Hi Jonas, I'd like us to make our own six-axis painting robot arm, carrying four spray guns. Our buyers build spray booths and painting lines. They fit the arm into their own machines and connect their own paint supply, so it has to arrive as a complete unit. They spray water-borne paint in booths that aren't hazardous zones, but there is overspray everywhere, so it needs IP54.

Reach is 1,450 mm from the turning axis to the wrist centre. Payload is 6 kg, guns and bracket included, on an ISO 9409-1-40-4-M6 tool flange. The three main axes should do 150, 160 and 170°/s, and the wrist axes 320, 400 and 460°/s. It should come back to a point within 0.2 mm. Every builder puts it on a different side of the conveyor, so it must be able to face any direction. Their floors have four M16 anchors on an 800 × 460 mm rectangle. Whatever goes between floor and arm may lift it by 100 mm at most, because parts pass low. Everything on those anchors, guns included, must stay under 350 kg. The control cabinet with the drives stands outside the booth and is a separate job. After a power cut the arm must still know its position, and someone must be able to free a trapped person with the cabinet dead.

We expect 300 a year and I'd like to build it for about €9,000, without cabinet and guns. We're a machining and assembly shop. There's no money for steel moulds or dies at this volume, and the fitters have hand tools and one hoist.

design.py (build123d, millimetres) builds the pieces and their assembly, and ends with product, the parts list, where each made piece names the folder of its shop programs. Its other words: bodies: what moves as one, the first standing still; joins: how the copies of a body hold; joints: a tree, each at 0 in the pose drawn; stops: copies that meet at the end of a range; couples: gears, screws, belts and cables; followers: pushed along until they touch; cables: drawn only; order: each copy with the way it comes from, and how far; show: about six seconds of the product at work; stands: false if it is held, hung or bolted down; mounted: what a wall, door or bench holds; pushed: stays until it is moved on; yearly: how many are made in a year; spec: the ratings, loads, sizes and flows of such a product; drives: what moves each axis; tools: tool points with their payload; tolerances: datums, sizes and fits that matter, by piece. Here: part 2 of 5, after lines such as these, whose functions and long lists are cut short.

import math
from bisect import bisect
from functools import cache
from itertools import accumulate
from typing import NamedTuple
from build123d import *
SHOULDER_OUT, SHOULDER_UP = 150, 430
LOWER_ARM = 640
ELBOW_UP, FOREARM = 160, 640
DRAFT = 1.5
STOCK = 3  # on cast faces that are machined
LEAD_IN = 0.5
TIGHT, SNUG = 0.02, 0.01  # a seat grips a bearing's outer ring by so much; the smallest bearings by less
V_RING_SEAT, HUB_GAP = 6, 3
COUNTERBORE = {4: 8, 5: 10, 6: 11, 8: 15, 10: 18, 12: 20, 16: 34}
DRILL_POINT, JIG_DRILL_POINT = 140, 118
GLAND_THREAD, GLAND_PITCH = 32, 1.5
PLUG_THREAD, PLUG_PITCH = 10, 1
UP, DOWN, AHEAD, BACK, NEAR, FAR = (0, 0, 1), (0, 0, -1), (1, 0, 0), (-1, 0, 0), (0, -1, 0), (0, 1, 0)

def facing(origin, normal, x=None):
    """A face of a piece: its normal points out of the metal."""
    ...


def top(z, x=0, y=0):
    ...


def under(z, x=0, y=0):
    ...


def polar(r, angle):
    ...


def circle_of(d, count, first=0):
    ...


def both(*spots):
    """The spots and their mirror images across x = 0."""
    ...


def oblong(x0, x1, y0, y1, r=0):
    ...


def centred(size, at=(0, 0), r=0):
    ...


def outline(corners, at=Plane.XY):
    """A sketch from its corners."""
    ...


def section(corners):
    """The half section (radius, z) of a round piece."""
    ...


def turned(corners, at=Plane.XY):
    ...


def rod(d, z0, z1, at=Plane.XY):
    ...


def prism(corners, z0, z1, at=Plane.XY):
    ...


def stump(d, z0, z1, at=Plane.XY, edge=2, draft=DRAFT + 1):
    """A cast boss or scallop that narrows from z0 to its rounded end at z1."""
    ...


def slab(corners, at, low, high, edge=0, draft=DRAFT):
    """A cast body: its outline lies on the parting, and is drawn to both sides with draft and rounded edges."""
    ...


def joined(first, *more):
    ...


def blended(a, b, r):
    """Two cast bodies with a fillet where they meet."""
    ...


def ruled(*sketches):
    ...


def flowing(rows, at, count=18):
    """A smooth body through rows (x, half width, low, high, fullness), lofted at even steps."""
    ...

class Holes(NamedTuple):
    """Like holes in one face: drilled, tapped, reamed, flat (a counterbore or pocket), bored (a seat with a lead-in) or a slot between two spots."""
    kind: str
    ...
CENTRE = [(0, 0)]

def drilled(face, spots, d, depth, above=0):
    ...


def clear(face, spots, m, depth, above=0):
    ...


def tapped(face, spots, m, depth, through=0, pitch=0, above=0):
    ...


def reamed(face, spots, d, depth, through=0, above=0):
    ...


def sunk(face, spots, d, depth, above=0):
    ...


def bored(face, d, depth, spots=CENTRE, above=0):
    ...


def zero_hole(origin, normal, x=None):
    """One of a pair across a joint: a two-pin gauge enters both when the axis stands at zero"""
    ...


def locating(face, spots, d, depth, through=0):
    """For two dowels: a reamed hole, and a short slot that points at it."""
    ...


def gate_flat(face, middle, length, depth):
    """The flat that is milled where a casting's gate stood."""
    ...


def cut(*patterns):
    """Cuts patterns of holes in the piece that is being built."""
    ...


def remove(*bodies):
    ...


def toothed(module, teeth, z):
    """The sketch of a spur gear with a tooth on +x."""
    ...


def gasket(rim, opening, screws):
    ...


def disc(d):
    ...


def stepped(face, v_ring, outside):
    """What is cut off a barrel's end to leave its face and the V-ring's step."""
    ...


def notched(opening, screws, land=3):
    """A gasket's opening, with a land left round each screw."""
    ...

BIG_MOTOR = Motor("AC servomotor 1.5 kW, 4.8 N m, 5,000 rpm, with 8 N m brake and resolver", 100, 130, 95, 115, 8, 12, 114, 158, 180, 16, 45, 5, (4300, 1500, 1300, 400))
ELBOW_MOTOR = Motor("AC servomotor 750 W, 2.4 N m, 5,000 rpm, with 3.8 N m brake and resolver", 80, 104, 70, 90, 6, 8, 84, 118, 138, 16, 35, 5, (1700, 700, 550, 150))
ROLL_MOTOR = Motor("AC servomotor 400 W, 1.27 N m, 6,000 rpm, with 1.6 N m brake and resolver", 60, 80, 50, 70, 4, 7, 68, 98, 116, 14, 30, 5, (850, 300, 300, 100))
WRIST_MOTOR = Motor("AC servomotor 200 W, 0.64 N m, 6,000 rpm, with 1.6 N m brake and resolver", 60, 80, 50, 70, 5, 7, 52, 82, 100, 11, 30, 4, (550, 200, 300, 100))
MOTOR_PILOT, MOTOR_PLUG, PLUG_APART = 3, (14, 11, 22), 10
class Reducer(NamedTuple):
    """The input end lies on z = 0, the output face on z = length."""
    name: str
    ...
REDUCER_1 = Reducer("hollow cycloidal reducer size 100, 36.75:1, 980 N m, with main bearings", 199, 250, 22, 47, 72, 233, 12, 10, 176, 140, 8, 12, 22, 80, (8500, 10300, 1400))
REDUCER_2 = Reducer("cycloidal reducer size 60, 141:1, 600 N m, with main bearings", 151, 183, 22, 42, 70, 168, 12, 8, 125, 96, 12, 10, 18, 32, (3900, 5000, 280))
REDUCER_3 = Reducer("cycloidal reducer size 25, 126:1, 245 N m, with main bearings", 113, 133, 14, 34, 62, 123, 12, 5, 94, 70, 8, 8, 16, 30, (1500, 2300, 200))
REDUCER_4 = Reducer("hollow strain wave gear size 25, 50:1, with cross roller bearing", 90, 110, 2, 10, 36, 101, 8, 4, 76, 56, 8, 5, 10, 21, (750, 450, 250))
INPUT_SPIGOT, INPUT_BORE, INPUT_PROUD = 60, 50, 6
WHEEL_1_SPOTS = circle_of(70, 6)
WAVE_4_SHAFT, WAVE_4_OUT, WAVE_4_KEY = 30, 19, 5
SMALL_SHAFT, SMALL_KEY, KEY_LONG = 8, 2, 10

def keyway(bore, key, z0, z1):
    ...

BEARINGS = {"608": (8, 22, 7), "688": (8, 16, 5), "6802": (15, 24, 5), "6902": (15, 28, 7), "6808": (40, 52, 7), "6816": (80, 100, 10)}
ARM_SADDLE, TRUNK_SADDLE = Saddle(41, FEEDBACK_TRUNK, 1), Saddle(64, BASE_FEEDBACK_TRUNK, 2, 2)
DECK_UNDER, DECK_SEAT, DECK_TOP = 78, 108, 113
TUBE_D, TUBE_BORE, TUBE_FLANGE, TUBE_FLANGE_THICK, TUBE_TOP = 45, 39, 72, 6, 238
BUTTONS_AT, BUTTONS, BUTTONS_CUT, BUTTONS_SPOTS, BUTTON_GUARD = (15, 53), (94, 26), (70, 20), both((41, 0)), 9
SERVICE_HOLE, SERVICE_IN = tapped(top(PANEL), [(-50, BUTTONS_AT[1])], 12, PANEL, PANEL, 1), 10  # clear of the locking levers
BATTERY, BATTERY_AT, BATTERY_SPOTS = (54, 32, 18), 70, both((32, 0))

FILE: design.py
def make_button_unit():
    with BuildPart() as unit:
        extrude(outline(centred(BUTTONS, r=4)), 4)
        extrude(outline(centred((BUTTONS_CUT[0] - 1, BUTTONS_CUT[1] - 1), r=3)), -24)
        extrude(outline(centred(BUTTONS_CUT, r=3)), BUTTON_GUARD)
        with Locations(top(4)), GridLocations(11, 1, 6, 1):  # each button lies sunk in a well of its own
            Cylinder(4.8, BUTTON_GUARD, align=(Align.CENTER, Align.CENTER, Align.MIN), mode=Mode.SUBTRACT)
            Cylinder(4, 6)
        cut(clear(top(4), BUTTONS_SPOTS, 4, 4))
    return unit.part


def make_service_socket():
    with BuildPart() as socket:
        revolve(section([(0, -SERVICE_IN), (SERVICE_HOLE.d / 2, -SERVICE_IN, -0.6), (SERVICE_HOLE.d / 2, 4), (7, 4), (7, 18, 1), (0, 18)]), Axis.Z)
        with BuildSketch():
            RegularPolygon(8, 6, major_radius=False)
        extrude(amount=4)
    return socket.part


def make_battery():
    with BuildPart() as pack:
        extrude(outline(centred(BATTERY, r=4)), BATTERY[2])
        extrude(outline(centred((BATTERY[0] + 20, 12), r=4)), 3)
        cut(clear(top(3), BATTERY_SPOTS, 4, 3))
    return pack.part


# ---------------------------------------------------------------- end stops of axes 2 and 3
DAMPER_FLOOR, DAMPER_WELL, DAMPER_SCREW, DAMPER_THREAD = 4, 11, 5, 9


class Stop(NamedTuple):
    """A cast lug with a block of polyurethane, 55 Shore D, on each milled flank; an ear of the other link meets the block's whole face.
    In the stop's own plane x runs out from the axis through the lug, and z along the axis to the near side."""
    angle: float
    lug: float
    r: tuple
    z: tuple
    long: float
    meets: tuple  # the angles of the axis, a little past its range

    @property
    def reach(self):
        return self.lug / 2 + self.long

    @property
    def face(self):
        return self.r[1] - self.r[0], self.z[1] - self.z[0]

    def flanks(self, at):
        """at: the axis, in the piece that has the lug."""
        return [Plane(at * Rot(0, 0, self.angle) * facing((sum(self.r) / 2, side * self.lug / 2, sum(self.z) / 2), (0, side, 0)).location) for side in (1, -1)]

    def holes(self, at):
        return [tapped(flank, CENTRE, DAMPER_SCREW, DAMPER_THREAD, self.lug / 2 * (self.lug < 30))._replace(point=JIG_DRILL_POINT) for flank in self.flanks(at)]

    def milled(self, at, z0, z1):
        """What is cut off the flanks."""
        return [prism(oblong(self.r[0] - 12, self.r[1] + 12, side * self.lug / 2, side * (self.lug / 2 + 12)), z0, z1, at * Rot(0, 0, self.angle)) for side in (1, -1)]


# The stretched arm with its load brings 222 J to axis 2 at full speed, weight included: 4.9 J/cm3 in the block, 12 mm of stroke and 33 kN.
# It brings 45 J to axis 3: 4 J/cm3, 7 mm and 12 kN. A block is renewed after such a blow.
SHOULDER_STOP = Stop(-117, 44, (109, 153), (105, 137), 32, (122, -92))
ELBOW_STOP = Stop(-90, 24, (83, 109), (78, 102), 20, (66.5, -151.5))


def damper_holes(s):
    return sunk(top(s.long), CENTRE, DAMPER_WELL, s.long - DAMPER_FLOOR), clear(top(DAMPER_FLOOR), CENTRE, DAMPER_SCREW, DAMPER_FLOOR)


def make_block(s):
    with BuildPart() as block:
        with BuildSketch():
            Rectangle(*s.face)
        extrude(amount=s.long)
        cut(*damper_holes(s))
    return block.part


def make_damper():
    return make_block(ELBOW_STOP)


def make_shoulder_damper():
    return make_block(SHOULDER_STOP)


# ---------------------------------------------------------------- frame
ARM_SIDE = 100  # the seats of reducers 2 and 3 lie so far to the near side
TABLE, TABLE_UNDER, TABLE_TOP = 316, 185, 206
LOBE, LOBE_X, LOBE_TOP = 246, -62, 215
TUB_REAR, TUB_HALF, TUB_INSIDE, TUB_FLOOR = -148, 88, 72, 235
SEAM_AT, SEAM_SLOPE, SEAM_LENGTH = 290, 20, 220
BARREL, BARREL_INSIDE = 204, 152
CONDUIT_X, CONDUIT_Z, CONDUIT_OUT = 0, 278, 112
RING, CHAMBER_TOP = 262, 210
PINION_1, WHEEL_1, MODULE_1 = 22, 78, 1.5
MOTOR_1_X, MOTOR_1_SEAT, MOTOR_2_SEAT = -MODULE_1 * (PINION_1 + WHEEL_1) / 2, 232, 40
FLUTE_X, FLUTE_WIDE, FLUTE_DEEP, FLUTE_SPAN = -80, 16, 4, (228, 262)
LIP_LAND = (RING / 2 + 4, RING / 2 + 44)  # faced under the table for the V-ring
TUBE_SEAL = (TUBE_D, 60, 8)
REDUCER_1_REAR = DECK_SEAT + REDUCER_1.length
RING_FACE = under(REDUCER_1_REAR - REDUCER_1.rear)
SEAM = Plane((TUB_REAR, 0, SEAM_AT), x_dir=Vector(AHEAD).rotate(Axis.Y, -SEAM_SLOPE), z_dir=Vector(UP).rotate(Axis.Y, -SEAM_SLOPE))
AXIS_2 = facing((SHOULDER_OUT, 0, SHOULDER_UP), NEAR)
SHOULDER_FACE = AXIS_2.offset(ARM_SIDE)
MOTOR_2_RIM = facing((SHOULDER_OUT, TUB_HALF, SHOULDER_UP), FAR)
MOTOR_2_FACE = MOTOR_2_RIM.offset(-TUB_HALF - MOTOR_2_SEAT)
MOTOR_1_FACE = top(MOTOR_1_SEAT, MOTOR_1_X)
CONDUIT_FACE = facing((CONDUIT_X, -CONDUIT_OUT, CONDUIT_Z), NEAR)
V_RING_2, V_RING_2_STEP, SEAM_END = 186, 12, SEAM_LENGTH + 1.5
MOTOR_1_POCKET = centred((BIG_MOTOR.size + 2, BIG_MOTOR.size + 2), r=10.5)
HOOD_HOLES = tapped(SEAM, [(u, side * y) for u, y in ((9, 42), (125, 80), (206, 80)) for side in (1, -1)], 6, 11)
HARNESS_PLATE_HOLES = tapped(SEAM, [(201, 40), (201, -40)], 5, 9)
CHAMBER = bored(RING_FACE, REDUCER_1.body, CHAMBER_TOP - RING_FACE.origin.Z)
CASE_1_HOLES = tapped(RING_FACE, REDUCER_1.spots, 10, 20)
TUBE_SEAL_SEAT = bored(under(CHAMBER_TOP), TUBE_SEAL[1], TUBE_SEAL[2])
TUBE_WAY = bored(under(CHAMBER_TOP + TUBE_SEAL[2]), TUBE_D + 2, TUB_FLOOR + 1 - CHAMBER_TOP - TUBE_SEAL[2])  # bored with the chamber; the pilot of motor 1 is placed from it
MOTOR_1_PILOT = bored(MOTOR_1_FACE, BIG_MOTOR.pilot, MOTOR_PILOT + 5)
PINION_1_WAY = sunk(MOTOR_1_FACE.offset(-MOTOR_1_PILOT.depth), CENTRE, 40, MOTOR_1_SEAT + 1 - MOTOR_1_PILOT.depth - CHAMBER_TOP)
MOTOR_1_HOLES = tapped(MOTOR_1_FACE, BIG_MOTOR.spots, 8, 15)
PLUG_1_SEATS = sunk(top(TUB_FLOOR), [(-8, 52), (-8, -52)], 18, TUB_FLOOR - MOTOR_1_SEAT, above=1)
PLUG_1_HOLES = tapped(top(MOTOR_1_SEAT), PLUG_1_SEATS.spots, PLUG_THREAD, 10, MOTOR_1_SEAT - CHAMBER_TOP, PLUG_PITCH)
REDUCER_2_PILOT = bored(SHOULDER_FACE, REDUCER_2.body, REDUCER_2.rear + 3)
CASE_2_HOLES = tapped(SHOULDER_FACE, REDUCER_2.spots, 8, 17)
DAMPER_2_HOLES = SHOULDER_STOP.holes(AXIS_2.location)
FRAME_GLAND_HOLE = tapped(CONDUIT_FACE, CENTRE, GLAND_THREAD, 13, CONDUIT_OUT - TUB_INSIDE, GLAND_PITCH)
MOTOR_2_WALL = ARM_SIDE - REDUCER_2_PILOT.depth - MOTOR_2_SEAT
MOTOR_2_PAD = sunk(MOTOR_2_FACE.offset(STOCK), CENTRE, BARREL_INSIDE - 10, STOCK, above=1)
MOTOR_2_PILOT = bored(SHOULDER_FACE.offset(-REDUCER_2_PILOT.depth), BIG_MOTOR.pilot, MOTOR_2_WALL)  # bored through, in line with the reducer's pilot
MOTOR_2_MOUTH = bored(MOTOR_2_FACE, BIG_MOTOR.pilot, MOTOR_PILOT + 1)
MOTOR_2_HOLES = tapped(MOTOR_2_FACE, BIG_MOTOR.spots, 8, 15)
PLUG_2_HOLES = tapped(MOTOR_2_FACE, circle_of(120, 2, 90), PLUG_THREAD, 10, MOTOR_2_WALL, PLUG_PITCH)
COVER_2_HOLES = tapped(MOTOR_2_RIM, circle_of(168, 4, 45), 5, 10)
FRAME_ZEROS = zero_hole((0, TABLE / 2, TABLE_UNDER + 8), FAR), zero_hole((SHOULDER_OUT + BARREL / 2 + 0.5, 14 - ARM_SIDE, SHOULDER_UP), AHEAD)


def on_seam(u, w, r=0):
    p = SEAM.from_local_coords((u, 0, w))
    return p.X, p.Z, r


def barrel(d, near, far, at, edge=4):
    """A cast barrel about the z of at, widest on the parting."""
    slope = math.tan(math.radians(DRAFT))
    return turned([(0, -far), (d / 2 + (near - far) * slope, -far, edge), (d / 2 + near * slope, 0), (d / 2, near, edge), (0, near)], at)


@cache
def frame_skin():
    ring = RING_FACE.origin.Z - STOCK
    table = turned([(0, ring), (RING / 2, ring, 2), (RING / 2, TABLE_UNDER - STOCK, 2), (TABLE / 2, TABLE_UNDER - STOCK + 1, 3), (TABLE / 2, TABLE_TOP, 7), (0, TABLE_TOP + 14)])
    lobe = turned([(0, TABLE_UNDER + 1), (LOBE / 2, TABLE_UNDER + 4, 3), (LOBE / 2, LOBE_TOP, 9), (0, LOBE_TOP + 18)], top(0, LOBE_X))
    tub = slab([(TUB_REAR - 2, 130, 30), (128, 130, 30), (150, 272, 80), (236, 392, 30), (200, 470, 30), (TUB_REAR - 2, 470, 30)], Plane.XZ, -TUB_HALF, TUB_HALF, 18)
    tub = tub & slab([(-200, TABLE_TOP - 6), (330, TABLE_TOP - 6), on_seam(500, STOCK + 2), on_seam(-55, STOCK + 2)], Plane.XZ, -ARM_SIDE, ARM_SIDE, draft=1)
    hump = slab([on_seam(224, -5, 24), on_seam(330, -5, 24), on_seam(330, 131, 24), on_seam(225, 120, 24)], Plane.XZ, 4 - TUB_HALF, TUB_HALF - 4, 18)
    shoulder = barrel(BARREL, ARM_SIDE + STOCK, TUB_HALF + STOCK, AXIS_2.location * Rot(0, 0, -90))
    conduit = turned([(0, -30), (54, -30), (54, TUB_HALF - CONDUIT_OUT), (40, TUB_HALF - CONDUIT_OUT, 10), (36, STOCK, 7), (0, STOCK)], CONDUIT_FACE) & rod(100, -28, 10, CONDUIT_FACE)
    s = SHOULDER_STOP
    lug = slab(oblong(s.r[0] - 2, s.r[1] + 3, -s.lug / 2 - STOCK, s.lug / 2 + STOCK, 4), AXIS_2.location * Rot(0, 0, s.angle) * Pos(0, 0, TUB_HALF - 2), 0, s.z[1] + 3 - TUB_HALF, 2)
    flutes = [slab(centred((FLUTE_WIDE, FLUTE_SPAN[1] - FLUTE_SPAN[0]), r=7.5), facing((FLUTE_X, side * (TUB_HALF + 0.5), sum(FLUTE_SPAN) / 2), (0, side, 0)), -FLUTE_DEEP - 0.5, 0, 2, 15) for side in (1, -1)]
    return joined(blended(blended(joined(table, lobe), tub.solid(), 6), lug, 6), hump, shoulder, conduit.solid()).cut(*flutes).solid()


@cache
def frame_rooms():
    """The tub with the barrel of motor 2, the gear chamber of axis 1, and the seat of reducer 2."""
    tub = slab([(TUB_REAR + 19, TUB_FLOOR, 12), (124, TUB_FLOOR, 12), (131, 278, 40), (152, 316, 12), (52, 330, 12), on_seam(194, -18, 12), on_seam(194, 60, 12), (TUB_REAR + 19, 375, 12)], Plane.XZ, -TUB_INSIDE, TUB_INSIDE, 8, 0)
    motor = turned([(0, STOCK), (BARREL_INSIDE / 2 - 2, STOCK, 3), (BARREL_INSIDE / 2, TUB_HALF + MOTOR_2_SEAT + STOCK + 1), (0, TUB_HALF + MOTOR_2_SEAT + STOCK + 1)], MOTOR_2_FACE)
    window = prism(oblong(92, 150, 0, 56, 14), 300, 390)
    chamber = turned([(0, -STOCK - 1), (REDUCER_1.body / 2 - STOCK, -STOCK - 1), (REDUCER_1.body / 2 - STOCK - 1, CHAMBER.depth - STOCK, 3), (0, CHAMBER.depth - STOCK)], top(RING_FACE.origin.Z))
    seat = stump(REDUCER_2.body - 2 * STOCK, STOCK + 1, STOCK - REDUCER_2_PILOT.depth, SHOULDER_FACE, 3)
    boss = stump(96, TUB_HALF, TUB_INSIDE - 22, AXIS_2.location * Pos(*polar(sum(SHOULDER_STOP.r) / 2, SHOULDER_STOP.angle)), 6, 25)  # backs the lug
    return joined(tub.cut(boss).solid(), motor, window), chamber, seat


def make_frame():
    with BuildPart() as frame:
        add(frame_skin())
        remove(*frame_rooms())
        remove(rod(RING + 10, 0, 10, RING_FACE), prism(oblong(-20, SEAM_END, -100, 100), 0, 10, SEAM), prism(MOTOR_1_POCKET, 0, 14, MOTOR_1_FACE))
        remove(stepped(SHOULDER_FACE, V_RING_2, V_RING_2 + 2 * V_RING_2_STEP), rod(100, 0, 10, CONDUIT_FACE), rod(BARREL + 20, 0, 10, MOTOR_2_RIM))
        remove(*SHOULDER_STOP.milled(AXIS_2.location, SHOULDER_STOP.z[0], SHOULDER_STOP.z[1] + 10))
        revolve(section(oblong(*LIP_LAND, TABLE_UNDER - 2 * STOCK, TABLE_UNDER)), Axis.Z, mode=Mode.SUBTRACT)
        cut(CHAMBER, CASE_1_HOLES, TUBE_SEAL_SEAT, TUBE_WAY, MOTOR_1_PILOT, PINION_1_WAY, MOTOR_1_HOLES, PLUG_1_SEATS, PLUG_1_HOLES, HOOD_HOLES, HARNESS_PLATE_HOLES)
        cut(REDUCER_2_PILOT, CASE_2_HOLES, *DAMPER_2_HOLES, FRAME_GLAND_HOLE, MOTOR_2_PAD, MOTOR_2_PILOT, MOTOR_2_MOUTH, MOTOR_2_HOLES, PLUG_2_HOLES, COVER_2_HOLES, *FRAME_ZEROS)
    return frame.part


# ---------------------------------------------------------------- cast covers: each lies on z = 0
WALL = 5
HOOD_EDGE, HOOD_LEVELS, HOOD_KNEE, HOOD_RIDGE = 10, (-12, 78, 83, 109), 39, (74, 55)
HOOD_SEAT, HOOD_RIM, HOOD_LAND, HOOD_LAND_HIGH = 11, oblong(0, SEAM_LENGTH, -TUB_HALF, TUB_HALF), oblong(17, 208, -74, 74, 12), 8
HOOD_FLUTE = (20, 11), (100, 42)  # the niches of the rear screws run on up the sloping end: height and reach of their floor
HOOD_SLOT = Holes("slot", facing((74, -TUB_HALF, 0), NEAR), [(-5, 15), (5, 43)], 12, 5)  # blind and upright, on the near side


def scallops(rim, screws, low, high, grow):
    """A drafted niche at each screw, open toward the rim's nearest sides; a round cover has no rim given."""
    for x, y in screws.spots:
        (x0, y0, _), _, (x1, y1, _), _ = rim or oblong(-1e3, x, -1e3, 1e3)
        left, right, below, above = (20 * (gap < 15) for gap in (x - x0, x1 - x, y - y0, y1 - y))
        radii = [(z, COUNTERBORE[screws.d] / 2 + 1.5 + grow + (z - low) * math.tan(math.radians(DRAFT))) for z in (low, high)]
        niche = ruled(*(outline(oblong(-r - left, r + right, -r - below, r + above, r - 0.5), top(z)) for z, r in radii))
        yield Pos(x, y) * Rot(0, 0, 0 if rim else math.degrees(math.atan2(y, x))) * niche


def scalloped(skin, rim, screws, seat, high):
    """Leaves stock on each screw's seat."""
    return skin.cut(*scallops(rim, screws, seat + 1.5, high, 0)).solid()


def bossed(room, rim, screws, high):
    return room.cut(*scallops(rim, screws, -10, high, WALL - 0.5)).solid()


def cover_holes(spots, m, seat):
    return sunk(top(seat + 1.5), spots, COUNTERBORE[m], 1.5, above=1), clear(top(seat), spots, m, seat)


def finish_cover(skin, room, *holes):
    with BuildPart() as cover:
        add(skin)
        remove(room)
        split(bisect_by=Plane.XY, keep=Keep.TOP)
        cut(*holes)
    return cover.part


def hood_body(r):
    """A faceted block, grown by r so that its edges are round."""
    e, (low, knee, shoulder, high) = HOOD_EDGE, HOOD_LEVELS
    front, half = SEAM_LENGTH - e, TUB_HALF - e
    side = prism([(e - 6, low), (front, low), (front - 3, high), (HOOD_RIDGE[0], high), (HOOD_KNEE, knee)], -half, half, Plane.XZ)
    ends = prism(both((half, low))[::-1] + [(half - 2, shoulder), *both((HOOD_RIDGE[1], high)), (2 - half, shoulder)], 0, SEAM_LENGTH, Plane.YZ)
    block = (side & ends).solid()
    block = block.chamfer(5, None, block.edges().sort_by(Axis.X)[1:3])
    return (block.offset_3d([], r) & prism(oblong(-20, 240, -100, 100), -STOCK, high + e + 1)).solid()


def hood_flutes(grow):
    for _, y in HOOD_HOLES.spots[:2]:
        halves = [COUNTERBORE[HOOD_HOLES.d] / 2 + 1 + grow + (z - HOOD_FLUTE[0][0]) * math.tan(math.radians(DRAFT)) for z, _ in HOOD_FLUTE]
        yield ruled(*(outline(oblong(-30, reach + grow, y - r, y + r, r - 1), top(z)) for (z, reach), r in zip(HOOD_FLUTE, halves)))


@cache
def hood_skin():
    return scalloped(hood_body(HOOD_EDGE).cut(*hood_flutes(0)).solid(), HOOD_RIM, HOOD_HOLES, HOOD_SEAT, HOOD_LEVELS[-1] + HOOD_EDGE + 1)


@cache
def hood_room():
    room = hood_body(HOOD_EDGE - WALL) & joined(prism(HOOD_LAND, -STOCK, HOOD_LAND_HIGH), prism(oblong(-10, 230, -90, 90), HOOD_LAND_HIGH, 130))
    pad = slab(centred((36, 30), (HOOD_SLOT.face.origin.X, HOOD_SLOT.depth + WALL - TUB_HALF - 15), 8), top(7), 0, 50, 4)  # backs the slot
    return bossed(room.cut(pad, *hood_flutes(WALL - 0.5)).solid(), HOOD_RIM, HOOD_HOLES, 130)


HOOD_SCREW_HOLES = cover_holes(HOOD_HOLES.spots, 6, HOOD_SEAT)


def make_hood():
    return finish_cover(hood_skin(), hood_room(), *HOOD_SCREW_HOLES, HOOD_SLOT)


def make_hood_gasket():
    return gasket(outline([(1, -87, 18), (219, -87, 9), (219, 87, 9), (1, 87, 18)]), notched(outline(HOOD_LAND), HOOD_HOLES), HOOD_HOLES)


class Cup(NamedTuple):
    d: float
    high: float
    edge: float
    opening: float
    screws: Holes

    @property
    def holes(self):
        return cover_holes(self.screws.spots, 5, CUP_SEAT)


CUP_SEAT = 10
COVER_2 = Cup(184, 66, 22, BARREL_INSIDE, COVER_2_HOLES)


def motor_cover_skin(c):
    return scalloped(stump(c.d, -STOCK, c.high, edge=c.edge, draft=2), None, c.screws, CUP_SEAT, c.high + 1)


def motor_cover_room(c):
    r = c.d / 2 - WALL
    return bossed(turned([(0, -STOCK), (c.opening / 2, -STOCK), (c.opening / 2, 5), (r - 0.5, 12, 3), (r - c.high * 0.035, c.high - WALL, c.edge - WALL), (0, c.high - WALL)]), None, c.screws, c.high)


def make_motor_2_cover():
    return finish_cover(motor_cover_skin(COVER_2), motor_cover_room(COVER_2), *COVER_2.holes)


def make_motor_2_gasket():
    return gasket(disc(COVER_2.d), disc(COVER_2.opening), COVER_2_HOLES)


# ---------------------------------------------------------------- gears of axis 1 and harness plate
class Gear(NamedTuple):
    """Its teeth stand on z = 0, its hub above them; a key lies on +x, a set screw on +y."""
    module: float
    teeth: int
    wide: float
    bore: float
    hub: float = 0
    length: float = 0
    key: float = 0
    screw: int = 0

    @property
    def tip(self):
        return self.module * (self.teeth + 2)

    @property
    def screw_hole(self):
        wall = (self.hub - self.bore) / 2
        return tapped(facing((0, self.hub / 2, (self.wide + self.length) / 2), FAR), CENTRE, self.screw, wall + 1, wall + 1)


def make_gear(g, *holes):
    with BuildPart() as gear:
        extrude(toothed(g.module, g.teeth, 0), g.wide, dir=UP)
        if g.hub:
            revolve(section([(0, g.wide), (g.hub / 2, g.wide), (g.hub / 2, g.length, -LEAD_IN), (0, g.length)]), Axis.Z)
        length = g.length or g.wide
        revolve(section([(0, 0), (g.bore / 2 + 0.3, 0), (g.bore / 2, 0.3), (g.bore / 2, length - 0.3), (g.bore / 2 + 0.3, length), (0, length)]), Axis.Z, mode=Mode.SUBTRACT)
        if g.key:
            remove(keyway(g.bore, g.key, 0, length))
        cut(*holes, *([g.screw_hole] if g.screw else []))
    return gear.part


AXIS_1_PINION = Gear(MODULE_1, PINION_1, 18, BIG_MOTOR.shaft, 28, 34, BIG_MOTOR.key, 5)
AXIS_1_WHEEL = Gear(MODULE_1, WHEEL_1, 16, INPUT_SPIGOT)
WHEEL_1_HOLES = clear(top(AXIS_1_WHEEL.wide), WHEEL_1_SPOTS, 5, AXIS_1_WHEEL.wide)
HARNESS_PLATE, HARNESS_OUTLINE, HARNESS_AT = 3, oblong(162, 206, -62, 62, 5), (176, 0)
TAB_AT, TAB_LONG, TAB_HALF, TAB_BEND, TAB_SADDLE = 157, 66, 33, 90 - SEAM_SLOPE, 56  # the tab hangs plumb beside axis 1
TAB = Plane((TAB_AT, 0, 0), x_dir=FAR, z_dir=Vector(AHEAD).rotate(Axis.Y, SEAM_SLOPE))
TAB_HOLES = tapped(TAB.shift_origin(TAB.from_local_coords((0, -TAB_SADDLE))), TRUNK_SADDLE.holes.spots, 4, HARNESS_PLATE, HARNESS_PLATE)
JUNCTION, JUNCTION_BODY, JUNCTION_HIGH, JUNCTION_SPOTS = (32, 108), 16, 22, [(0, 48), (0, -48)]
JUNCTION_PITCH = (16, 17)
JUNCTION_HOLES = clear(under(-JUNCTION_BODY), JUNCTION_SPOTS, 4, JUNCTION_BODY)
FRAME_BLOCK_HOLES = tapped(top(HARNESS_PLATE, *HARNESS_AT), JUNCTION_SPOTS, 4, HARNESS_PLATE, HARNESS_PLATE)


def make_axis_1_pinion():
    return make_gear(AXIS_1_PINION)


def make_axis_1_wheel():
    return make_gear(AXIS_1_WHEEL, WHEEL_1_HOLES)


def make_harness_plate():
    t, root = HARNESS_PLATE, HARNESS_OUTLINE[0][0]
    tip = [TAB.from_local_coords((0, -TAB_LONG, z)) for z in (-t, 0)]
    with BuildPart() as plate:
        extrude(outline(HARNESS_OUTLINE), t)
        extrude(outline([(root, 0), (root, t), (TAB_AT - t * math.tan(math.radians(TAB_BEND / 2)), t, 2 * t), *((p.X, p.Z) for p in tip), (TAB_AT, 0, t)], Plane.XZ), TAB_HALF, both=True)
        cut(clear(top(t), HARNESS_PLATE_HOLES.spots, 5, t), FRAME_BLOCK_HOLES, TAB_HOLES)
    return plate.part


def make_connector_block():
    """It hangs under z = 0; each of its ten sockets is keyed by a cut corner."""
    with BuildPart() as block:
        extrude(outline(centred(JUNCTION, r=3)), -JUNCTION_BODY)
        with BuildSketch():
            with GridLocations(*JUNCTION_PITCH, 2, 5):
                add(outline([(-7, -7.5, -3), (7, -7.5), (7, 7.5), (-7, 7.5)]))
        extrude(amount=-JUNCTION_HIGH)
        cut(JUNCTION_HOLES)
    return block.part


# ---------------------------------------------------------------- lower arm: y runs along it, z outward from the robot's middle
HUB_RIM, HUB_FLOOR, HUB_SEAT, ARM_PARTING = ARM_SIDE + HUB_GAP, 148, 170, 124
BEAM_ROWS = [(10, 86, -12, 53, 4.4), (110, 70, -12, 55, 4.4), (190, 60, -12, 55, 4.4), (380, 52, -12, 55, 4.6), (520, 55, -12, 55, 4.6), (632, 64, -12, 54, 4.6)]  # along, half width, inward, outward, fullness
BEAM_WALL = 7
BEAM = Plane((0, 0, ARM_PARTING), x_dir=FAR, z_dir=UP)
DUCT_AT, DUCT_LENGTH, DUCT_HALF, DUCT_PAD, DUCT_HIGH, DUCT_SEAT = 328, 456, 38, 182, 42, 10
WINDOWS = [oblong(-23, 23, a, b, 14) for a, b in ((-200, -93), (-24, 24), (93, 200))]
ARM_SADDLE_SEAT, ARM_RIB = 130, 36
EAR_TIP, EAR_BACK = 16, 126  # the ears that meet the axis 2 dampers
AXIS_3_IN_ARM = Pos(0, LOWER_ARM)


class Hub(NamedTuple):
    y: float
    reducer: Reducer
    d: float
    drum: float
    boss: float
    recess: float
    high: float
    cap: float

    @property
    def cup(self):
        return self.reducer.flange + 6

    @property
    def pilot(self):
        return bored(under(HUB_FLOOR - 4, y=self.y), self.reducer.output, 4)

    @property
    def holes(self):
        r, seat = self.reducer, top(HUB_SEAT, y=self.y)
        return sunk(seat.offset(STOCK), CENTRE, self.recess - 4, STOCK, above=1), bored(seat, self.cap, HUB_SEAT - HUB_FLOOR), clear(seat, r.output_spots, r.output_screw, HUB_SEAT - HUB_FLOOR)


SHOULDER_HUB = Hub(0, REDUCER_2, 208, 182, 142, 122, 195, 52)
ELBOW_HUB = Hub(LOWER_ARM, REDUCER_3, 157, 136, 114, 94, 192, 40)
HUBS = (SHOULDER_HUB, ELBOW_HUB)
DUCT_FACE = top(DUCT_PAD, y=DUCT_AT)
DUCT_OUTLINE = oblong(-DUCT_HALF, DUCT_HALF, -DUCT_LENGTH / 2, DUCT_LENGTH / 2, 16)
DUCT_HOLES = tapped(DUCT_FACE, both((31, -160), (31, 0), (31, 160)), 5, 10)
ARM_SADDLE_POCKET = centred((ARM_SADDLE.long + 3, ARM_RIB + 1), r=5.5)
ARM_SADDLE_HOLES = tapped(top(ARM_SADDLE_SEAT, y=DUCT_AT), ARM_SADDLE.holes.spots, 4, 9)
ARM_EARTH_HOLE = tapped(ARM_SADDLE_HOLES.face, [(15, 13)], 4, 9)
ARM_GATE_FLAT = gate_flat(under(HUB_RIM), (0, SHOULDER_HUB.d / 2 - 2), 44, 40)
DAMPER_3_HOLES = ELBOW_STOP.holes(AXIS_3_IN_ARM)
ZERO_3_ANGLE = 45
ARM_ZEROS = [zero_hole(Vector(*polar(h.d / 2, a)) + Vector(0, h.y, HUB_RIM + 9), (*polar(1, a), 0), UP) for h, a in zip(HUBS, (0, ZERO_3_ANGLE))]


@cache
def lower_arm_skin():
    hubs = [turned([(0, HUB_RIM - STOCK), (h.d / 2 - 0.6, HUB_RIM - STOCK), (h.d / 2, ARM_PARTING), (h.d / 2 - 0.6, 141, 12), (h.drum / 2, 152, 10), (h.drum / 2 - 1, 181, 7), (h.boss / 2, 182, 3), (h.boss / 2 - 1, h.high, 4), (0, h.high)], top(0, y=h.y)) for h in HUBS]
    s = SHOULDER_STOP
    front, rear = ([(*tuple(Vector(u, side * v).rotate(Axis.Z, s.angle + q))[:2], r) for u, v, r in ((s.r[0] - 40, s.reach, 0), (s.r[1] + 4, s.reach, 4), (s.r[1] + 4, s.reach + EAR_TIP, 8))] for q, side in zip(s.meets, (1, -1)))
    ears = slab([*front, (45, EAR_BACK, 10), (-45, EAR_BACK, 10), *rear[::-1]], top(ARM_PARTING), s.z[0] - 1 - ARM_PARTING, s.z[1] + 2 - ARM_PARTING, 2)
    pad = prism(DUCT_OUTLINE, STOCK - 30, STOCK, DUCT_FACE)
    s = ELBOW_STOP
    lug = slab(oblong(s.r[0] - 2, s.r[1] + 3, -s.lug / 2 - STOCK - 1, s.lug / 2 + STOCK + 1, 3), AXIS_3_IN_ARM * Rot(0, 0, s.angle) * Pos(0, 0, ARM_PARTING - 6), s.z[0] + 5 - ARM_PARTING, 0, 2)
    return joined(blended(blended(flowing(BEAM_ROWS, BEAM), hubs[0], 14), hubs[1], 14), ears, pad, lug)


@cache
def lower_arm_rooms():
    """The hollow of the beam with its windows, then the cup and the screw recess of each hub."""
    rows = [(116, 58, -5, 45, 4), *((x, half - BEAM_WALL, low + BEAM_WALL, high - BEAM_WALL, full) for x, half, low, high, full in BEAM_ROWS[2:5]), (540, 48, -5, 48, 4.6)]
    stop = stump(48, 100, ARM_SADDLE_SEAT, top(0, y=LOWER_ARM - sum(ELBOW_STOP.r) / 2), 4)  # backs the lug
    hollow = flowing(rows, BEAM, 12).cut(prism(centred((120, ARM_RIB), (0, DUCT_AT)), 100, ARM_SADDLE_SEAT + STOCK), stop).solid()
    hollow = joined(hollow, *(prism(w, -30, STOCK + 1, DUCT_FACE) for w in WINDOWS))
    cups = [turned([(0, HUB_RIM - STOCK - 1), (h.cup / 2 + 0.5, HUB_RIM - STOCK - 1), (h.cup / 2 - 0.5, 132, 3), (h.reducer.body / 2 + 4, 133, 3), (h.reducer.body / 2 + 3, HUB_FLOOR - 4, 2), (0, HUB_FLOOR - 4)], top(0, y=h.y)) for h in HUBS]
    recesses = [stump(h.recess + 2, h.high + 1, HUB_SEAT + STOCK, top(0, y=h.y), 2) for h in HUBS]
    return hollow, *cups, *recesses


def make_lower_arm():
    with BuildPart() as arm:
        add(lower_arm_skin())
        remove(*lower_arm_rooms())
        remove(*(rod(hub.d + 4, 0, 10, under(HUB_RIM, y=hub.y)) for hub in HUBS), *ELBOW_STOP.milled(AXIS_3_IN_ARM, ELBOW_STOP.z[0] - 10, ELBOW_STOP.z[1]))
        remove(prism(centred((2 * DUCT_HALF + 4, DUCT_LENGTH + 4)), 0, 10, DUCT_FACE), prism(ARM_SADDLE_POCKET, 0, STOCK + 1, ARM_SADDLE_HOLES.face))
        cut(*DAMPER_3_HOLES, DUCT_HOLES, ARM_SADDLE_HOLES, ARM_EARTH_HOLE, ARM_GATE_FLAT, *ARM_ZEROS)
        for hub in HUBS:
            cut(hub.pilot, *hub.holes)
    return arm.part


SHARED_WASHER = (76, 116, 3.8)  # hardened and ground; no paint lies under it or under the screws' heads


def make_shared_washer():
    bore, outside, thick = SHARED_WASHER
    with BuildPart() as washer:
        with BuildSketch():
            Circle(outside / 2)
            Circle(bore / 2, mode=Mode.SUBTRACT)
        extrude(amount=thick)
        cut(clear(top(thick), REDUCER_2.output_spots, 10, thick))
    return washer.part


# ---------------------------------------------------------------- duct cover, with a conduit gland on each sloping end
DUCT_FOOT, DUCT_END_WALL = 4, 10
DUCT_SLOPE = DUCT_HIGH - DUCT_FOOT
DUCT_ENDS = [Plane((0, side * (DUCT_LENGTH - DUCT_SLOPE) / 2, DUCT_FOOT + DUCT_SLOPE / 2), x_dir=AHEAD, z_dir=(0, side, 1)).offset(-1.5) for side in (-1, 1)]
DUCT_GLAND_SEATS = [sunk(end.offset(1.5), CENTRE, 51, 1.5, above=3) for end in DUCT_ENDS]
DUCT_GLAND_HOLES = [tapped(end, CENTRE, GLAND_THREAD, DUCT_END_WALL, DUCT_END_WALL, GLAND_PITCH) for end in DUCT_ENDS]
DUCT_SCREW_HOLES = cover_holes(DUCT_HOLES.spots, 5, DUCT_SEAT)
DUCT_OPENING = oblong(-24, 24, 14 - DUCT_LENGTH / 2, DUCT_LENGTH / 2 - 14, 6)


def duct_body(half, end, high, edge):
    """Round along its back, and cut off at 45 degrees at each end."""
    back = prism([(-half - 1, -STOCK), (half + 1, -STOCK), (half - 2, high, edge), (2 - half, high, edge)], -end, end, Plane.XZ)
    ends = prism([(-end, -STOCK), (end, -STOCK), (end - 0.3, DUCT_FOOT), (end - 50, DUCT_FOOT + 50), (50 - end, DUCT_FOOT + 50), (0.3 - end, DUCT_FOOT)], -50, 50, Plane.YZ)
    return (back & ends).solid()


@cache
def duct_skin():
    body = duct_body(DUCT_HALF - 1, DUCT_LENGTH / 2, DUCT_HIGH, 17) & prism(oblong(-DUCT_HALF - 1, DUCT_HALF + 1, -DUCT_LENGTH / 2 - 1, DUCT_LENGTH / 2 + 1, 17), -STOCK, 50)
    return scalloped(body.solid(), DUCT_OUTLINE, DUCT_HOLES, DUCT_SEAT, DUCT_HIGH + 1)


@cache
def duct_room():
    body = duct_body(DUCT_HALF - 1 - WALL, DUCT_LENGTH / 2 - 16, DUCT_HIGH - WALL, 12) & joined(prism(DUCT_OPENING, -STOCK, 6), prism(centred((90, DUCT_LENGTH)), 6, 50))
    return bossed(body.solid(), DUCT_OUTLINE, DUCT_HOLES, DUCT_HIGH)


def make_duct_cover():
    return finish_cover(duct_skin(), duct_room(), *DUCT_SCREW_HOLES, *DUCT_GLAND_SEATS, *DUCT_GLAND_HOLES)


def make_duct_gasket():
    return gasket(outline(DUCT_OUTLINE), outline(DUCT_OPENING), DUCT_HOLES)


# ---------------------------------------------------------------- elbow housing: the origin lies on axis 3
BOX_FROM, BOX_TO, ELBOW_HALF, ELBOW_WALL = -76, 66, 73, 8
ELBOW_TOP, ELBOW_REAR_LOW, ELBOW_FRONT_LOW, ELBOW_EDGE = 80, -70, -80, 11
ELBOW_BARREL, ELBOW_BARREL_INSIDE, ELBOW_BARREL_END = 148, 122, 46
NECK_NEAR, NECK_FAR, NECK_REAR = 62, 42, -70
SIDE_BOSS_X, SIDE_BOSS_OUT = 8, 90
MOTOR_3_SEAT, FRONT_WALL = 62, 24
ELBOW_EAR = (22, 28)  # thick at tip and root; the ears end axis 3 before the conduit reaches the lower arm
HATCH_OUTLINE, HATCH_WINDOW, HATCH_OPENING, HATCH_HIGH = centred((118, 128), r=10), centred((84, 80), r=8), centred((92, 112), r=6), 50  # on the far side
V_RING_3, V_RING_3_STEP, SIDE_BOSS_FACED = 138, 17, 93

AXIS_3 = facing((0, 0, 0), NEAR)
ELBOW_FACE = AXIS_3.offset(ARM_SIDE)
MOTOR_3_RIM = facing((0, ELBOW_BARREL_END, 0), FAR)
MOTOR_3_FACE = MOTOR_3_RIM.offset(-ELBOW_BARREL_END - MOTOR_3_SEAT)
ACROSS = facing((0, 0, ELBOW_UP), AHEAD)
ELBOW_FRONT, ELBOW_REAR = ACROSS.offset(BOX_TO), facing((BOX_FROM, 0, ELBOW_UP), BACK, NEAR)
SIDE_BOSS_FACE = facing((SIDE_BOSS_X, -SIDE_BOSS_OUT, ELBOW_UP), NEAR)
REDUCER_3_PILOT = bored(ELBOW_FACE, REDUCER_3.body, REDUCER_3.rear + 3)
CASE_3_HOLES = tapped(ELBOW_FACE, REDUCER_3.spots, 5, 12)
ELBOW_GLAND_HOLE = tapped(SIDE_BOSS_FACE, CENTRE, GLAND_THREAD, 12, 12, GLAND_PITCH)
MOTOR_3_WALL = ARM_SIDE - REDUCER_3_PILOT.depth - MOTOR_3_SEAT
MOTOR_3_PAD = sunk(MOTOR_3_FACE.offset(STOCK), CENTRE, ELBOW_BARREL_INSIDE - 7, STOCK, above=1)
MOTOR_3_PILOT = bored(ELBOW_FACE.offset(-REDUCER_3_PILOT.depth), ELBOW_MOTOR.pilot, MOTOR_3_WALL)  # bored through, in line with the reducer's pilot
MOTOR_3_MOUTH = bored(MOTOR_3_FACE, ELBOW_MOTOR.pilot, MOTOR_PILOT + 1)
MOTOR_3_HOLES = tapped(MOTOR_3_FACE, ELBOW_MOTOR.spots, 6, 14)
PLUG_3_HOLES = tapped(MOTOR_3_FACE, circle_of(98, 2), PLUG_THREAD, MOTOR_3_WALL, MOTOR_3_WALL, PLUG_PITCH)
COVER_3_HOLES = tapped(MOTOR_3_RIM, circle_of(135, 4, 45), 5, 10)
NOSE_HOLES = tapped(ELBOW_FRONT, both((59, 65), (59, -65)), 8, 16)
GEAR_PLATE_DOWELS = reamed(ELBOW_FRONT, both((62, 30)), 6, 9)
MOTOR_PLATE_HOLES = tapped(ELBOW_REAR, [(0, 73), *both((65, -4), (61, -58))], 5, 13)
MOTOR_PLATE_DOWELS = reamed(ELBOW_REAR, both((66, -18)), 4, 7)
ELBOW_GATE_FLAT = gate_flat(MOTOR_3_RIM, (0, ELBOW_BARREL / 2 + 1), 36, ELBOW_BARREL_END + 16)
COVER_3 = Cup(150, 72, 26, ELBOW_BARREL_INSIDE, COVER_3_HOLES)
HATCH_FACE = facing((-3, ELBOW_HALF + 3, ELBOW_UP + 5), FAR)
HATCH_HOLES = tapped(HATCH_FACE, both((52, 40), (52, -40)), 5, 10)
HATCH_SCREW_HOLES = cover_holes(HATCH_HOLES.spots, 5, CUP_SEAT)
ELBOW_BLOCK_HOLES = tapped(HATCH_FACE, JUNCTION_SPOTS, 4, ELBOW_WALL + 3, ELBOW_WALL + 3)
ELBOW_ZERO = zero_hole(ELBOW_FACE.from_local_coords((*polar(ELBOW_BARREL / 2 + 0.5, ZERO_3_ANGLE), -14)), tuple(Vector(AHEAD).rotate(Axis.Y, -ZERO_3_ANGLE)), FAR)


def elbow_section(x, low, inset=0):
    """Top and bottom fall away from the parting."""
    half, high, low, r = ELBOW_HALF - inset, ELBOW_TOP - inset, low + inset, ELBOW_EDGE - inset / 2
    return outline([(0, low - 0.8), (half, low + 0.6, r), (half, high - 0.6, r), (0, high + 0.8), (-half, high - 0.6, r), (-half, low + 0.6, r)], ACROSS.offset(x))


@cache
def elbow_skin():
    box = ruled(elbow_section(BOX_FROM - STOCK, ELBOW_REAR_LOW), elbow_section(BOX_TO + STOCK, ELBOW_FRONT_LOW))
    neck = slab([(NECK_REAR, -10, 10), (60, -10, 10), (66, 70, 10), (58, 130, 10), (NECK_REAR, 130, 10)], Plane.XZ, -NECK_FAR, NECK_NEAR, 7)
    s = ELBOW_STOP
    face = s.reach - sum(s.z) / 2 * math.tan(math.radians(DRAFT))
    ears = [slab([(u, side * (face + v), r) for u, v, r in ((30, 0, 3), (s.r[1] + 5, 0, 4), (s.r[1] + 5, ELBOW_EAR[0], 10), (30, ELBOW_EAR[1], 3))[::side]], AXIS_3.location * Rot(0, 0, s.angle + q), -12, s.z[1] + 2, 2) for q, side in zip(s.meets, (1, -1))]
    pad = slab(HATCH_OUTLINE, HATCH_FACE.offset(-5), 0, 5 + STOCK)
    boss = turned([(0, -22), (57, -22), (52, -10, 20), (42, STOCK, 6), (0, STOCK)], SIDE_BOSS_FACE)
    return joined(blended(blended(box, neck, 3), boss, 6), barrel(ELBOW_BARREL, ARM_SIDE + STOCK, ELBOW_BARREL_END + STOCK, AXIS_3, 2), *ears, pad)


@cache
def elbow_rooms():
    """The box with the neck and the barrel of motor 3, and the seat of reducer 3."""
    box = ruled(elbow_section(BOX_FROM - STOCK - 1, ELBOW_REAR_LOW, ELBOW_WALL), elbow_section(BOX_TO - FRONT_WALL, ELBOW_FRONT_LOW + 2, ELBOW_WALL))
    bosses = [stump(13, 10, -24, ELBOW_REAR.location * Pos(x, y), 4, 0) for x, y in MOTOR_PLATE_HOLES.spots[:1]]
    bosses += [prism(oblong(side * 59, side * 75, -25, 3, 4), -24, 10, ELBOW_REAR) for side in (1, -1)]
    bosses += [prism(oblong(side * 55, side * 75, -72, -52, 5), -24, 10, ELBOW_REAR) for side in (1, -1)]
    front = prism([(-43, -75, 10), (43, -75, 10), (50, -45, 20), (50, 62, 10), (-50, 62, 10), (-50, -45, 20)], 20, BOX_TO + STOCK + 1, ACROSS)
    neck = prism(oblong(NECK_REAR + 11, 48, 9 - NECK_NEAR, NECK_FAR - 8, 10), 20, ELBOW_UP - 40)
    motor = turned([(0, STOCK), (ELBOW_BARREL_INSIDE / 2 - 1, STOCK, 2), (ELBOW_BARREL_INSIDE / 2, ELBOW_BARREL_END + MOTOR_3_SEAT + STOCK + 1), (0, ELBOW_BARREL_END + MOTOR_3_SEAT + STOCK + 1)], MOTOR_3_FACE)
    boss = turned([(0, -30), (33, -30), (31, -12, 6), (0, -12)], SIDE_BOSS_FACE)
    seat = stump(REDUCER_3.body - 2 * STOCK, STOCK + 1, STOCK - REDUCER_3_PILOT.depth, ELBOW_FACE, 3)
    return joined(box.cut(*bosses).solid(), front, neck, motor, boss, prism(HATCH_WINDOW, -20, STOCK + 1, HATCH_FACE)), seat


def make_elbow_housing():
    with BuildPart() as elbow:
        add(elbow_skin())
        remove(*elbow_rooms())
        remove(prism(oblong(-80, 80, -90, 90), 0, 10, ELBOW_FRONT), prism(oblong(-80, 80, -80, 90), 0, 10, ELBOW_REAR))
        remove(stepped(ELBOW_FACE, V_RING_3, V_RING_3 + 2 * V_RING_3_STEP), rod(SIDE_BOSS_FACED, 0, 20, SIDE_BOSS_FACE), rod(ELBOW_BARREL + 8, 0, 10, MOTOR_3_RIM), rod(180, 0, 10, HATCH_FACE))
        cut(REDUCER_3_PILOT, CASE_3_HOLES, ELBOW_GLAND_HOLE, MOTOR_3_PAD, MOTOR_3_PILOT, MOTOR_3_MOUTH, MOTOR_3_HOLES, PLUG_3_HOLES, COVER_3_HOLES)
        cut(NOSE_HOLES, GEAR_PLATE_DOWELS, MOTOR_PLATE_HOLES, MOTOR_PLATE_DOWELS, ELBOW_GATE_FLAT, HATCH_HOLES, ELBOW_BLOCK_HOLES, ELBOW_ZERO)
    return elbow.part


def make_motor_3_cover():
    return finish_cover(motor_cover_skin(COVER_3), motor_cover_room(COVER_3), *COVER_3.holes)


def make_motor_3_gasket():
    return gasket(disc(COVER_3.d), disc(COVER_3.opening), COVER_3_HOLES)


@cache
def junction_cover_skin():
    return scalloped(slab(HATCH_OUTLINE, top(-STOCK), 0, HATCH_HIGH + STOCK, 7), HATCH_OUTLINE, HATCH_HOLES, CUP_SEAT, HATCH_HIGH + 1)


@cache
def junction_cover_room():
    x, y, r = HATCH_OUTLINE[2]
    room = slab(centred((2 * (x - WALL), 2 * (y - WALL)), r=r - WALL), top(-STOCK), 0, HATCH_HIGH + STOCK - WALL, 3)
    return bossed((room & joined(prism(HATCH_OPENING, -STOCK, 6), prism(HATCH_OUTLINE, 6, HATCH_HIGH))).solid(), HATCH_OUTLINE, HATCH_HOLES, HATCH_HIGH)


def make_junction_cover():
    """Motors 3 to 6 are plugged in under it, with the elbow fully built"""
    return finish_cover(junction_cover_skin(), junction_cover_room(), *HATCH_SCREW_HOLES)


def make_junction_gasket():
    return gasket(outline(HATCH_OUTLINE), outline(HATCH_OPENING), HATCH_HOLES)


# ---------------------------------------------------------------- rear of the elbow: z runs rearward from the housing's face
MOTOR_PLATE, BELT_CENTRES, BELT_ANGLE = 10, 50, 50
REAR_OUTLINE = oblong(-ELBOW_HALF, ELBOW_HALF, ELBOW_REAR_LOW, ELBOW_TOP, ELBOW_EDGE)
REAR_OPENING = oblong(-65, 65, -62, 72, 6)
MOTOR_6_AT = polar(BELT_CENTRES, BELT_ANGLE)
MOTOR_5_AT = (-MOTOR_6_AT[0], MOTOR_6_AT[1])
WRIST_MOTOR_SPOTS = [(x + u, y + v) for x, y in (MOTOR_5_AT, MOTOR_6_AT) for u, v in WRIST_MOTOR.spots if v > 0 or u * x > 0]
OUTER_SHAFT, SHAFT_SEAT, OUTER_BORE = 16, 15, 10
REAR_COVER_HOLES = tapped(top(MOTOR_PLATE), both((32, 73), (66, 38), (66, -34), (32, -63)), 6, MOTOR_PLATE, MOTOR_PLATE)
MOTOR_PLATE_CUTS = (
    sunk(top(MOTOR_PLATE), [MOTOR_5_AT, MOTOR_6_AT], WRIST_MOTOR.pilot + 2, MOTOR_PLATE),  # room to shift each motor and tension its belt
    drilled(top(MOTOR_PLATE), WRIST_MOTOR_SPOTS, 6.5, MOTOR_PLATE),
    bored(top(MOTOR_PLATE), BEARINGS["6802"][1] - TIGHT, BEARINGS["6802"][2] + 1),
    drilled(top(MOTOR_PLATE - 6), CENTRE, 21, MOTOR_PLATE - 6),
    sunk(top(MOTOR_PLATE), MOTOR_PLATE_HOLES.spots, COUNTERBORE[5], 5.5),
    clear(top(MOTOR_PLATE - 5.5), MOTOR_PLATE_HOLES.spots, 5, MOTOR_PLATE - 5.5),
    *locating(top(MOTOR_PLATE), MOTOR_PLATE_DOWELS.spots, 4, MOTOR_PLATE, MOTOR_PLATE),
    REAR_COVER_HOLES)
REAR_COVER_HIGH, REAR_BOSS, REAR_BOSS_HIGH, REAR_SEAT = 32, 92, 45, 10
REAR_SCREW_HOLES = cover_holes(REAR_COVER_HOLES.spots, 6, REAR_SEAT)


def make_motor_plate():
    with BuildPart() as plate:
        extrude(outline(REAR_OUTLINE), MOTOR_PLATE)
        cut(*MOTOR_PLATE_CUTS)
    return plate.part


@cache
def elbow_cover_skin():
    tray = slab(REAR_OUTLINE, top(-STOCK), 0, REAR_COVER_HIGH + STOCK, 7)
    return scalloped(blended(tray, stump(REAR_BOSS + 1, REAR_COVER_HIGH - 5, REAR_BOSS_HIGH, top(0, y=3), 5, 5), 3), REAR_OUTLINE, REAR_COVER_HOLES, REAR_SEAT, REAR_COVER_HIGH + 1)


@cache
def elbow_cover_room():
    tray = slab(oblong(-66, 66, -63, 73, 5), top(-STOCK), 0, REAR_COVER_HIGH + STOCK - WALL, 3)
    return bossed(joined(tray, stump(REAR_BOSS - 2 * WALL, REAR_COVER_HIGH - 8, REAR_BOSS_HIGH - WALL, top(0, y=3), 2, 5)), REAR_OUTLINE, REAR_COVER_HOLES, REAR_COVER_HIGH)


def make_elbow_cover():
    return finish_cover(elbow_cover_skin(), elbow_cover_room(), *REAR_SCREW_HOLES)


def make_elbow_gasket():
    return gasket(outline(REAR_OUTLINE), notched(outline(REAR_OPENING), REAR_COVER_HOLES), REAR_COVER_HOLES)


# ---------------------------------------------------------------- timing belts and pulleys, HTD 5M
BELT_PITCH, BELT_WIDE, BELT_BACK, PITCH_LINE = 5, 9, 1.7, 0.57
PULLEY_WIDE, PULLEY_FLANGE, PULLEY_HUB, GROOVE, GROOVE_DEEP = 10.5, 1.5, 8, 3.2, 2.1
BELT_5_AT, BELT_6_AT, PULLEY_SEAT = 12.5, 24, 7


class Pulley(NamedTuple):
    """Its teeth stand on z = 0, then come its flange and hub; a hub of negative length lies under the teeth. The key lies on +x, the set screw on +y."""
    teeth: int
    bore: float
    hub: float = 0
    hub_long: float = 0
    key: float = SMALL_KEY
    bearing: str = ""  # sits under its teeth

    @property
    def r(self):
        return round(self.teeth * BELT_PITCH / math.pi / 2 - PITCH_LINE, 2)

    @property
    def outside(self):
        shoulder = PULLEY_WIDE + PULLEY_FLANGE
        rim = [(self.r, 0), (self.r, PULLEY_WIDE), (round(self.r + 3), PULLEY_WIDE), (round(self.r + 3), shoulder)]
        if self.hub_long < 0:
            return [(self.hub / 2, self.hub_long, -LEAD_IN), (self.hub / 2, 0), *rim]
        return rim + [(self.hub / 2, shoulder), (self.hub / 2, shoulder + self.hub_long, -LEAD_IN)] * bool(self.hub)

    @property
    def inside(self):
        end = (self.bore / 2, self.outside[-1][1], -0.3)
        if not self.bearing:
            return [(self.bore / 2, self.outside[0][1], -0.3), end]
        seat, z = (BEARINGS[self.bearing][1] - SNUG) / 2, PULLEY_SEAT
        return [(seat, 0, -LEAD_IN), (seat, z), (seat - 1.5, z), (seat - 1.5, z + 1), (self.bore / 2, z + 1, -0.3), end]

    @property
    def screw_hole(self):
        r, z = (self.hub / 2, (PULLEY_WIDE + PULLEY_FLANGE) * (self.hub_long > 0) + self.hub_long / 2) if self.hub else (self.r, PULLEY_WIDE / 2)
        return tapped(facing((0, r, z), FAR), CENTRE, 4, r - self.bore / 2 + 1, r - self.bore / 2 + 1)


MOTOR_PULLEY, OUTER_PULLEY = Pulley(20, WRIST_MOTOR.shaft, 24, PULLEY_HUB, WRIST_MOTOR.key), Pulley(24, SHAFT_SEAT)
INNER_PULLEY = Pulley(24, SMALL_SHAFT, 22, PULLEY_HUB, bearing="6802")  # it runs on the end of the outer shaft, which takes the belt's pull
# Both hubs of the wrist belt bear on their outer bearings, and so hold their mitre gears' distance; one flange lies inboard, one outboard.
WRIST_PULLEY, PIVOT_PULLEY = (Pulley(20, SMALL_SHAFT, 18, long) for long in (PULLEY_HUB - PULLEY_FLANGE, -PULLEY_HUB))


def make_pulley(p):
    with BuildPart() as pulley:
        revolve(section(p.outside + p.inside[::-1]), Axis.Z)
        with BuildSketch():
            with PolarLocations(p.r - GROOVE_DEEP + 4, p.teeth):
                SlotOverall(8, GROOVE)
        extrude(amount=PULLEY_WIDE, mode=Mode.SUBTRACT)
        remove(keyway(p.bore, p.key, p.outside[0][1], p.outside[-1][1]))
        cut(p.screw_hole)
    return pulley.part


def make_motor_pulley():
    return make_pulley(MOTOR_PULLEY)


def make_outer_pulley():
    return make_pulley(OUTER_PULLEY)


def make_inner_pulley():
    return make_pulley(INNER_PULLEY)


def make_wrist_pulley():
    return make_pulley(WRIST_PULLEY)


def make_pivot_pulley():
    return make_pulley(PIVOT_PULLEY)


def make_belt(driven, driver, centres, *rollers):
    """Its back, from the driven pulley at the origin to the driver on +x; rollers (x, y, radius) press on its +y run."""
    def loop(more):
        wheels = [(Vector(), driven.r + more), (Vector(centres, 0), driver.r + more), *((Vector(x, y), more - BELT_BACK - r) for x, y, r in rollers)]
        spans = list(zip(wheels, wheels[1:] + wheels[:1]))
        outward = [(q - p).normalized().rotate(Axis.Z, -math.degrees(math.acos((a - b) / (q - p).length))) for (p, a), (q, b) in spans]
        edges = []
        for ((p, a), (q, b)), on, off in zip(spans, outward[-1:] + outward, outward):
            middle = (off - on).normalized().cross(Vector(UP)) * abs(a)
            edges += [Edge.make_three_point_arc(p + on * a, p + middle, p + off * a), Edge.make_line(p + off * a, q + off * b)]
        return Wire(edges)
    with BuildPart() as belt:
        extrude(Face(loop(BELT_BACK), [loop(0)]), BELT_WIDE, dir=UP)
    return belt.part


# ---------------------------------------------------------------- axis 4: z runs along the forearm from above axis 3
GEAR_PLATE, PLATE_SPIGOT, GEAR_CHAMBER = 14, 3, 130
PLATE_SPIGOT_D = GEAR_CHAMBER - 0.15
NOSE_FROM, NOSE_FLANGE, NOSE_TO, NOSE_D = BOX_TO + GEAR_PLATE, 18, 185, 134
FRONT_OUTLINE = oblong(-ELBOW_HALF, ELBOW_HALF, ELBOW_FRONT_LOW, ELBOW_TOP, ELBOW_EDGE)
AXIS_4_PINION = Gear(1, 35, 11, ROLL_MOTOR.shaft, 28, 22, ROLL_MOTOR.key, 4)
AXIS_4_WHEEL = Gear(1, 49, 9, WAVE_4_SHAFT, 44, 18, WAVE_4_KEY, 4)
MOTOR_4_Y = -AXIS_4_PINION.module * (AXIS_4_PINION.teeth + AXIS_4_WHEEL.teeth) / 2
REDUCER_4_AT = 104
HUB_FROM, HUB_FLANGE_AT, HUB_TO, HUB_D, HUB_BORE, HUB_WEB = REDUCER_4_AT + REDUCER_4.length, 187, 197, 80, 68, 9
HUB_SEAL, SHAFT_SEAL = (HUB_D, 100, 10), (OUTER_SHAFT, 28, 7)
TUBE_FROM, TUBE_TO, TUBE_REAR_D, TUBE_FRONT_D, TUBE_WALL, TUBE_END, TUBE_RIM = HUB_TO, 400, 110, 100, 7, 124, 10
TUBE_SPIGOT, SPIGOT_LONG, TUBE_REAR_PCD, TUBE_FRONT_PCD = 90, 4, 122, 112
MOTOR_4_FACE = under(BOX_TO, y=MOTOR_4_Y)
MOTOR_4_HOLES = tapped(MOTOR_4_FACE, ROLL_MOTOR.spots, 4, 10.5)
PLUG_4_SEATS = [sunk(facing((0, y, NOSE_FROM + NOSE_FLANGE / 2), way), CENTRE, 15, 1.5, above=1) for y, way in ((ELBOW_TOP, FAR), (ELBOW_FRONT_LOW, NEAR))]  # filler above, drain below
PLUG_4_HOLES = [tapped(seat.face.offset(-seat.depth), CENTRE, PLUG_THREAD, 10, ELBOW_TOP - GEAR_CHAMBER / 2, PLUG_PITCH) for seat in PLUG_4_SEATS]
BETWEEN_SCREWS = 22.5
NOSE_ZERO, HUB_ZERO = (zero_hole((*polar(r, -BETWEEN_SCREWS), z), (*polar(1, -BETWEEN_SCREWS), 0), UP) for r, z in ((NOSE_D / 2 - 2.5, NOSE_TO - 7), (NOSE_D / 2, (HUB_FLANGE_AT + HUB_TO) / 2)))
GEAR_PLATE_CUTS = (
    bored(MOTOR_4_FACE, ROLL_MOTOR.pilot, MOTOR_PILOT + 1), sunk(MOTOR_4_FACE.offset(-MOTOR_PILOT - 1), CENTRE, 40, GEAR_PLATE + PLATE_SPIGOT - MOTOR_PILOT - 1), MOTOR_4_HOLES,
    drilled(under(BOX_TO), CENTRE, OUTER_SHAFT + 2, GEAR_PLATE + PLATE_SPIGOT), clear(under(BOX_TO), NOSE_HOLES.spots, 8, GEAR_PLATE), *locating(under(BOX_TO), [(x, -y) for x, y in GEAR_PLATE_DOWELS.spots], 6, 9))
PLATE_SEAL_SEAT = bored(top(NOSE_FROM + PLATE_SPIGOT), *SHAFT_SEAL[1:])
REDUCER_4_SEAT = REDUCER_4_AT + REDUCER_4.front
NOSE_BEARING_AT = NOSE_TO - HUB_SEAL[2] - BEARINGS["6816"][2] - 2
CASE_4_HOLES = tapped(under(REDUCER_4_SEAT), REDUCER_4.spots, 4, 10)
NOSE_REAR_CUTS = (bored(under(NOSE_FROM), GEAR_CHAMBER, 20), sunk(under(NOSE_FROM + 20), CENTRE, REDUCER_4.flange + 2, REDUCER_4_SEAT - NOSE_FROM - 20), bored(under(REDUCER_4_SEAT), REDUCER_4.body, REDUCER_4.length - REDUCER_4.front), CASE_4_HOLES)
NOSE_SCREW_SEATS = sunk(top(NOSE_FROM + NOSE_FLANGE), NOSE_HOLES.spots, COUNTERBORE[8], 6, above=1)
NOSE_FRONT_CUTS = (bored(top(NOSE_TO), HUB_SEAL[1] - TIGHT, NOSE_TO - NOSE_BEARING_AT), sunk(top(NOSE_BEARING_AT), CENTRE, 94, NOSE_BEARING_AT - HUB_FROM), NOSE_SCREW_SEATS, clear(top(NOSE_FROM + NOSE_FLANGE - 6), NOSE_HOLES.spots, 8, NOSE_FLANGE - 6))
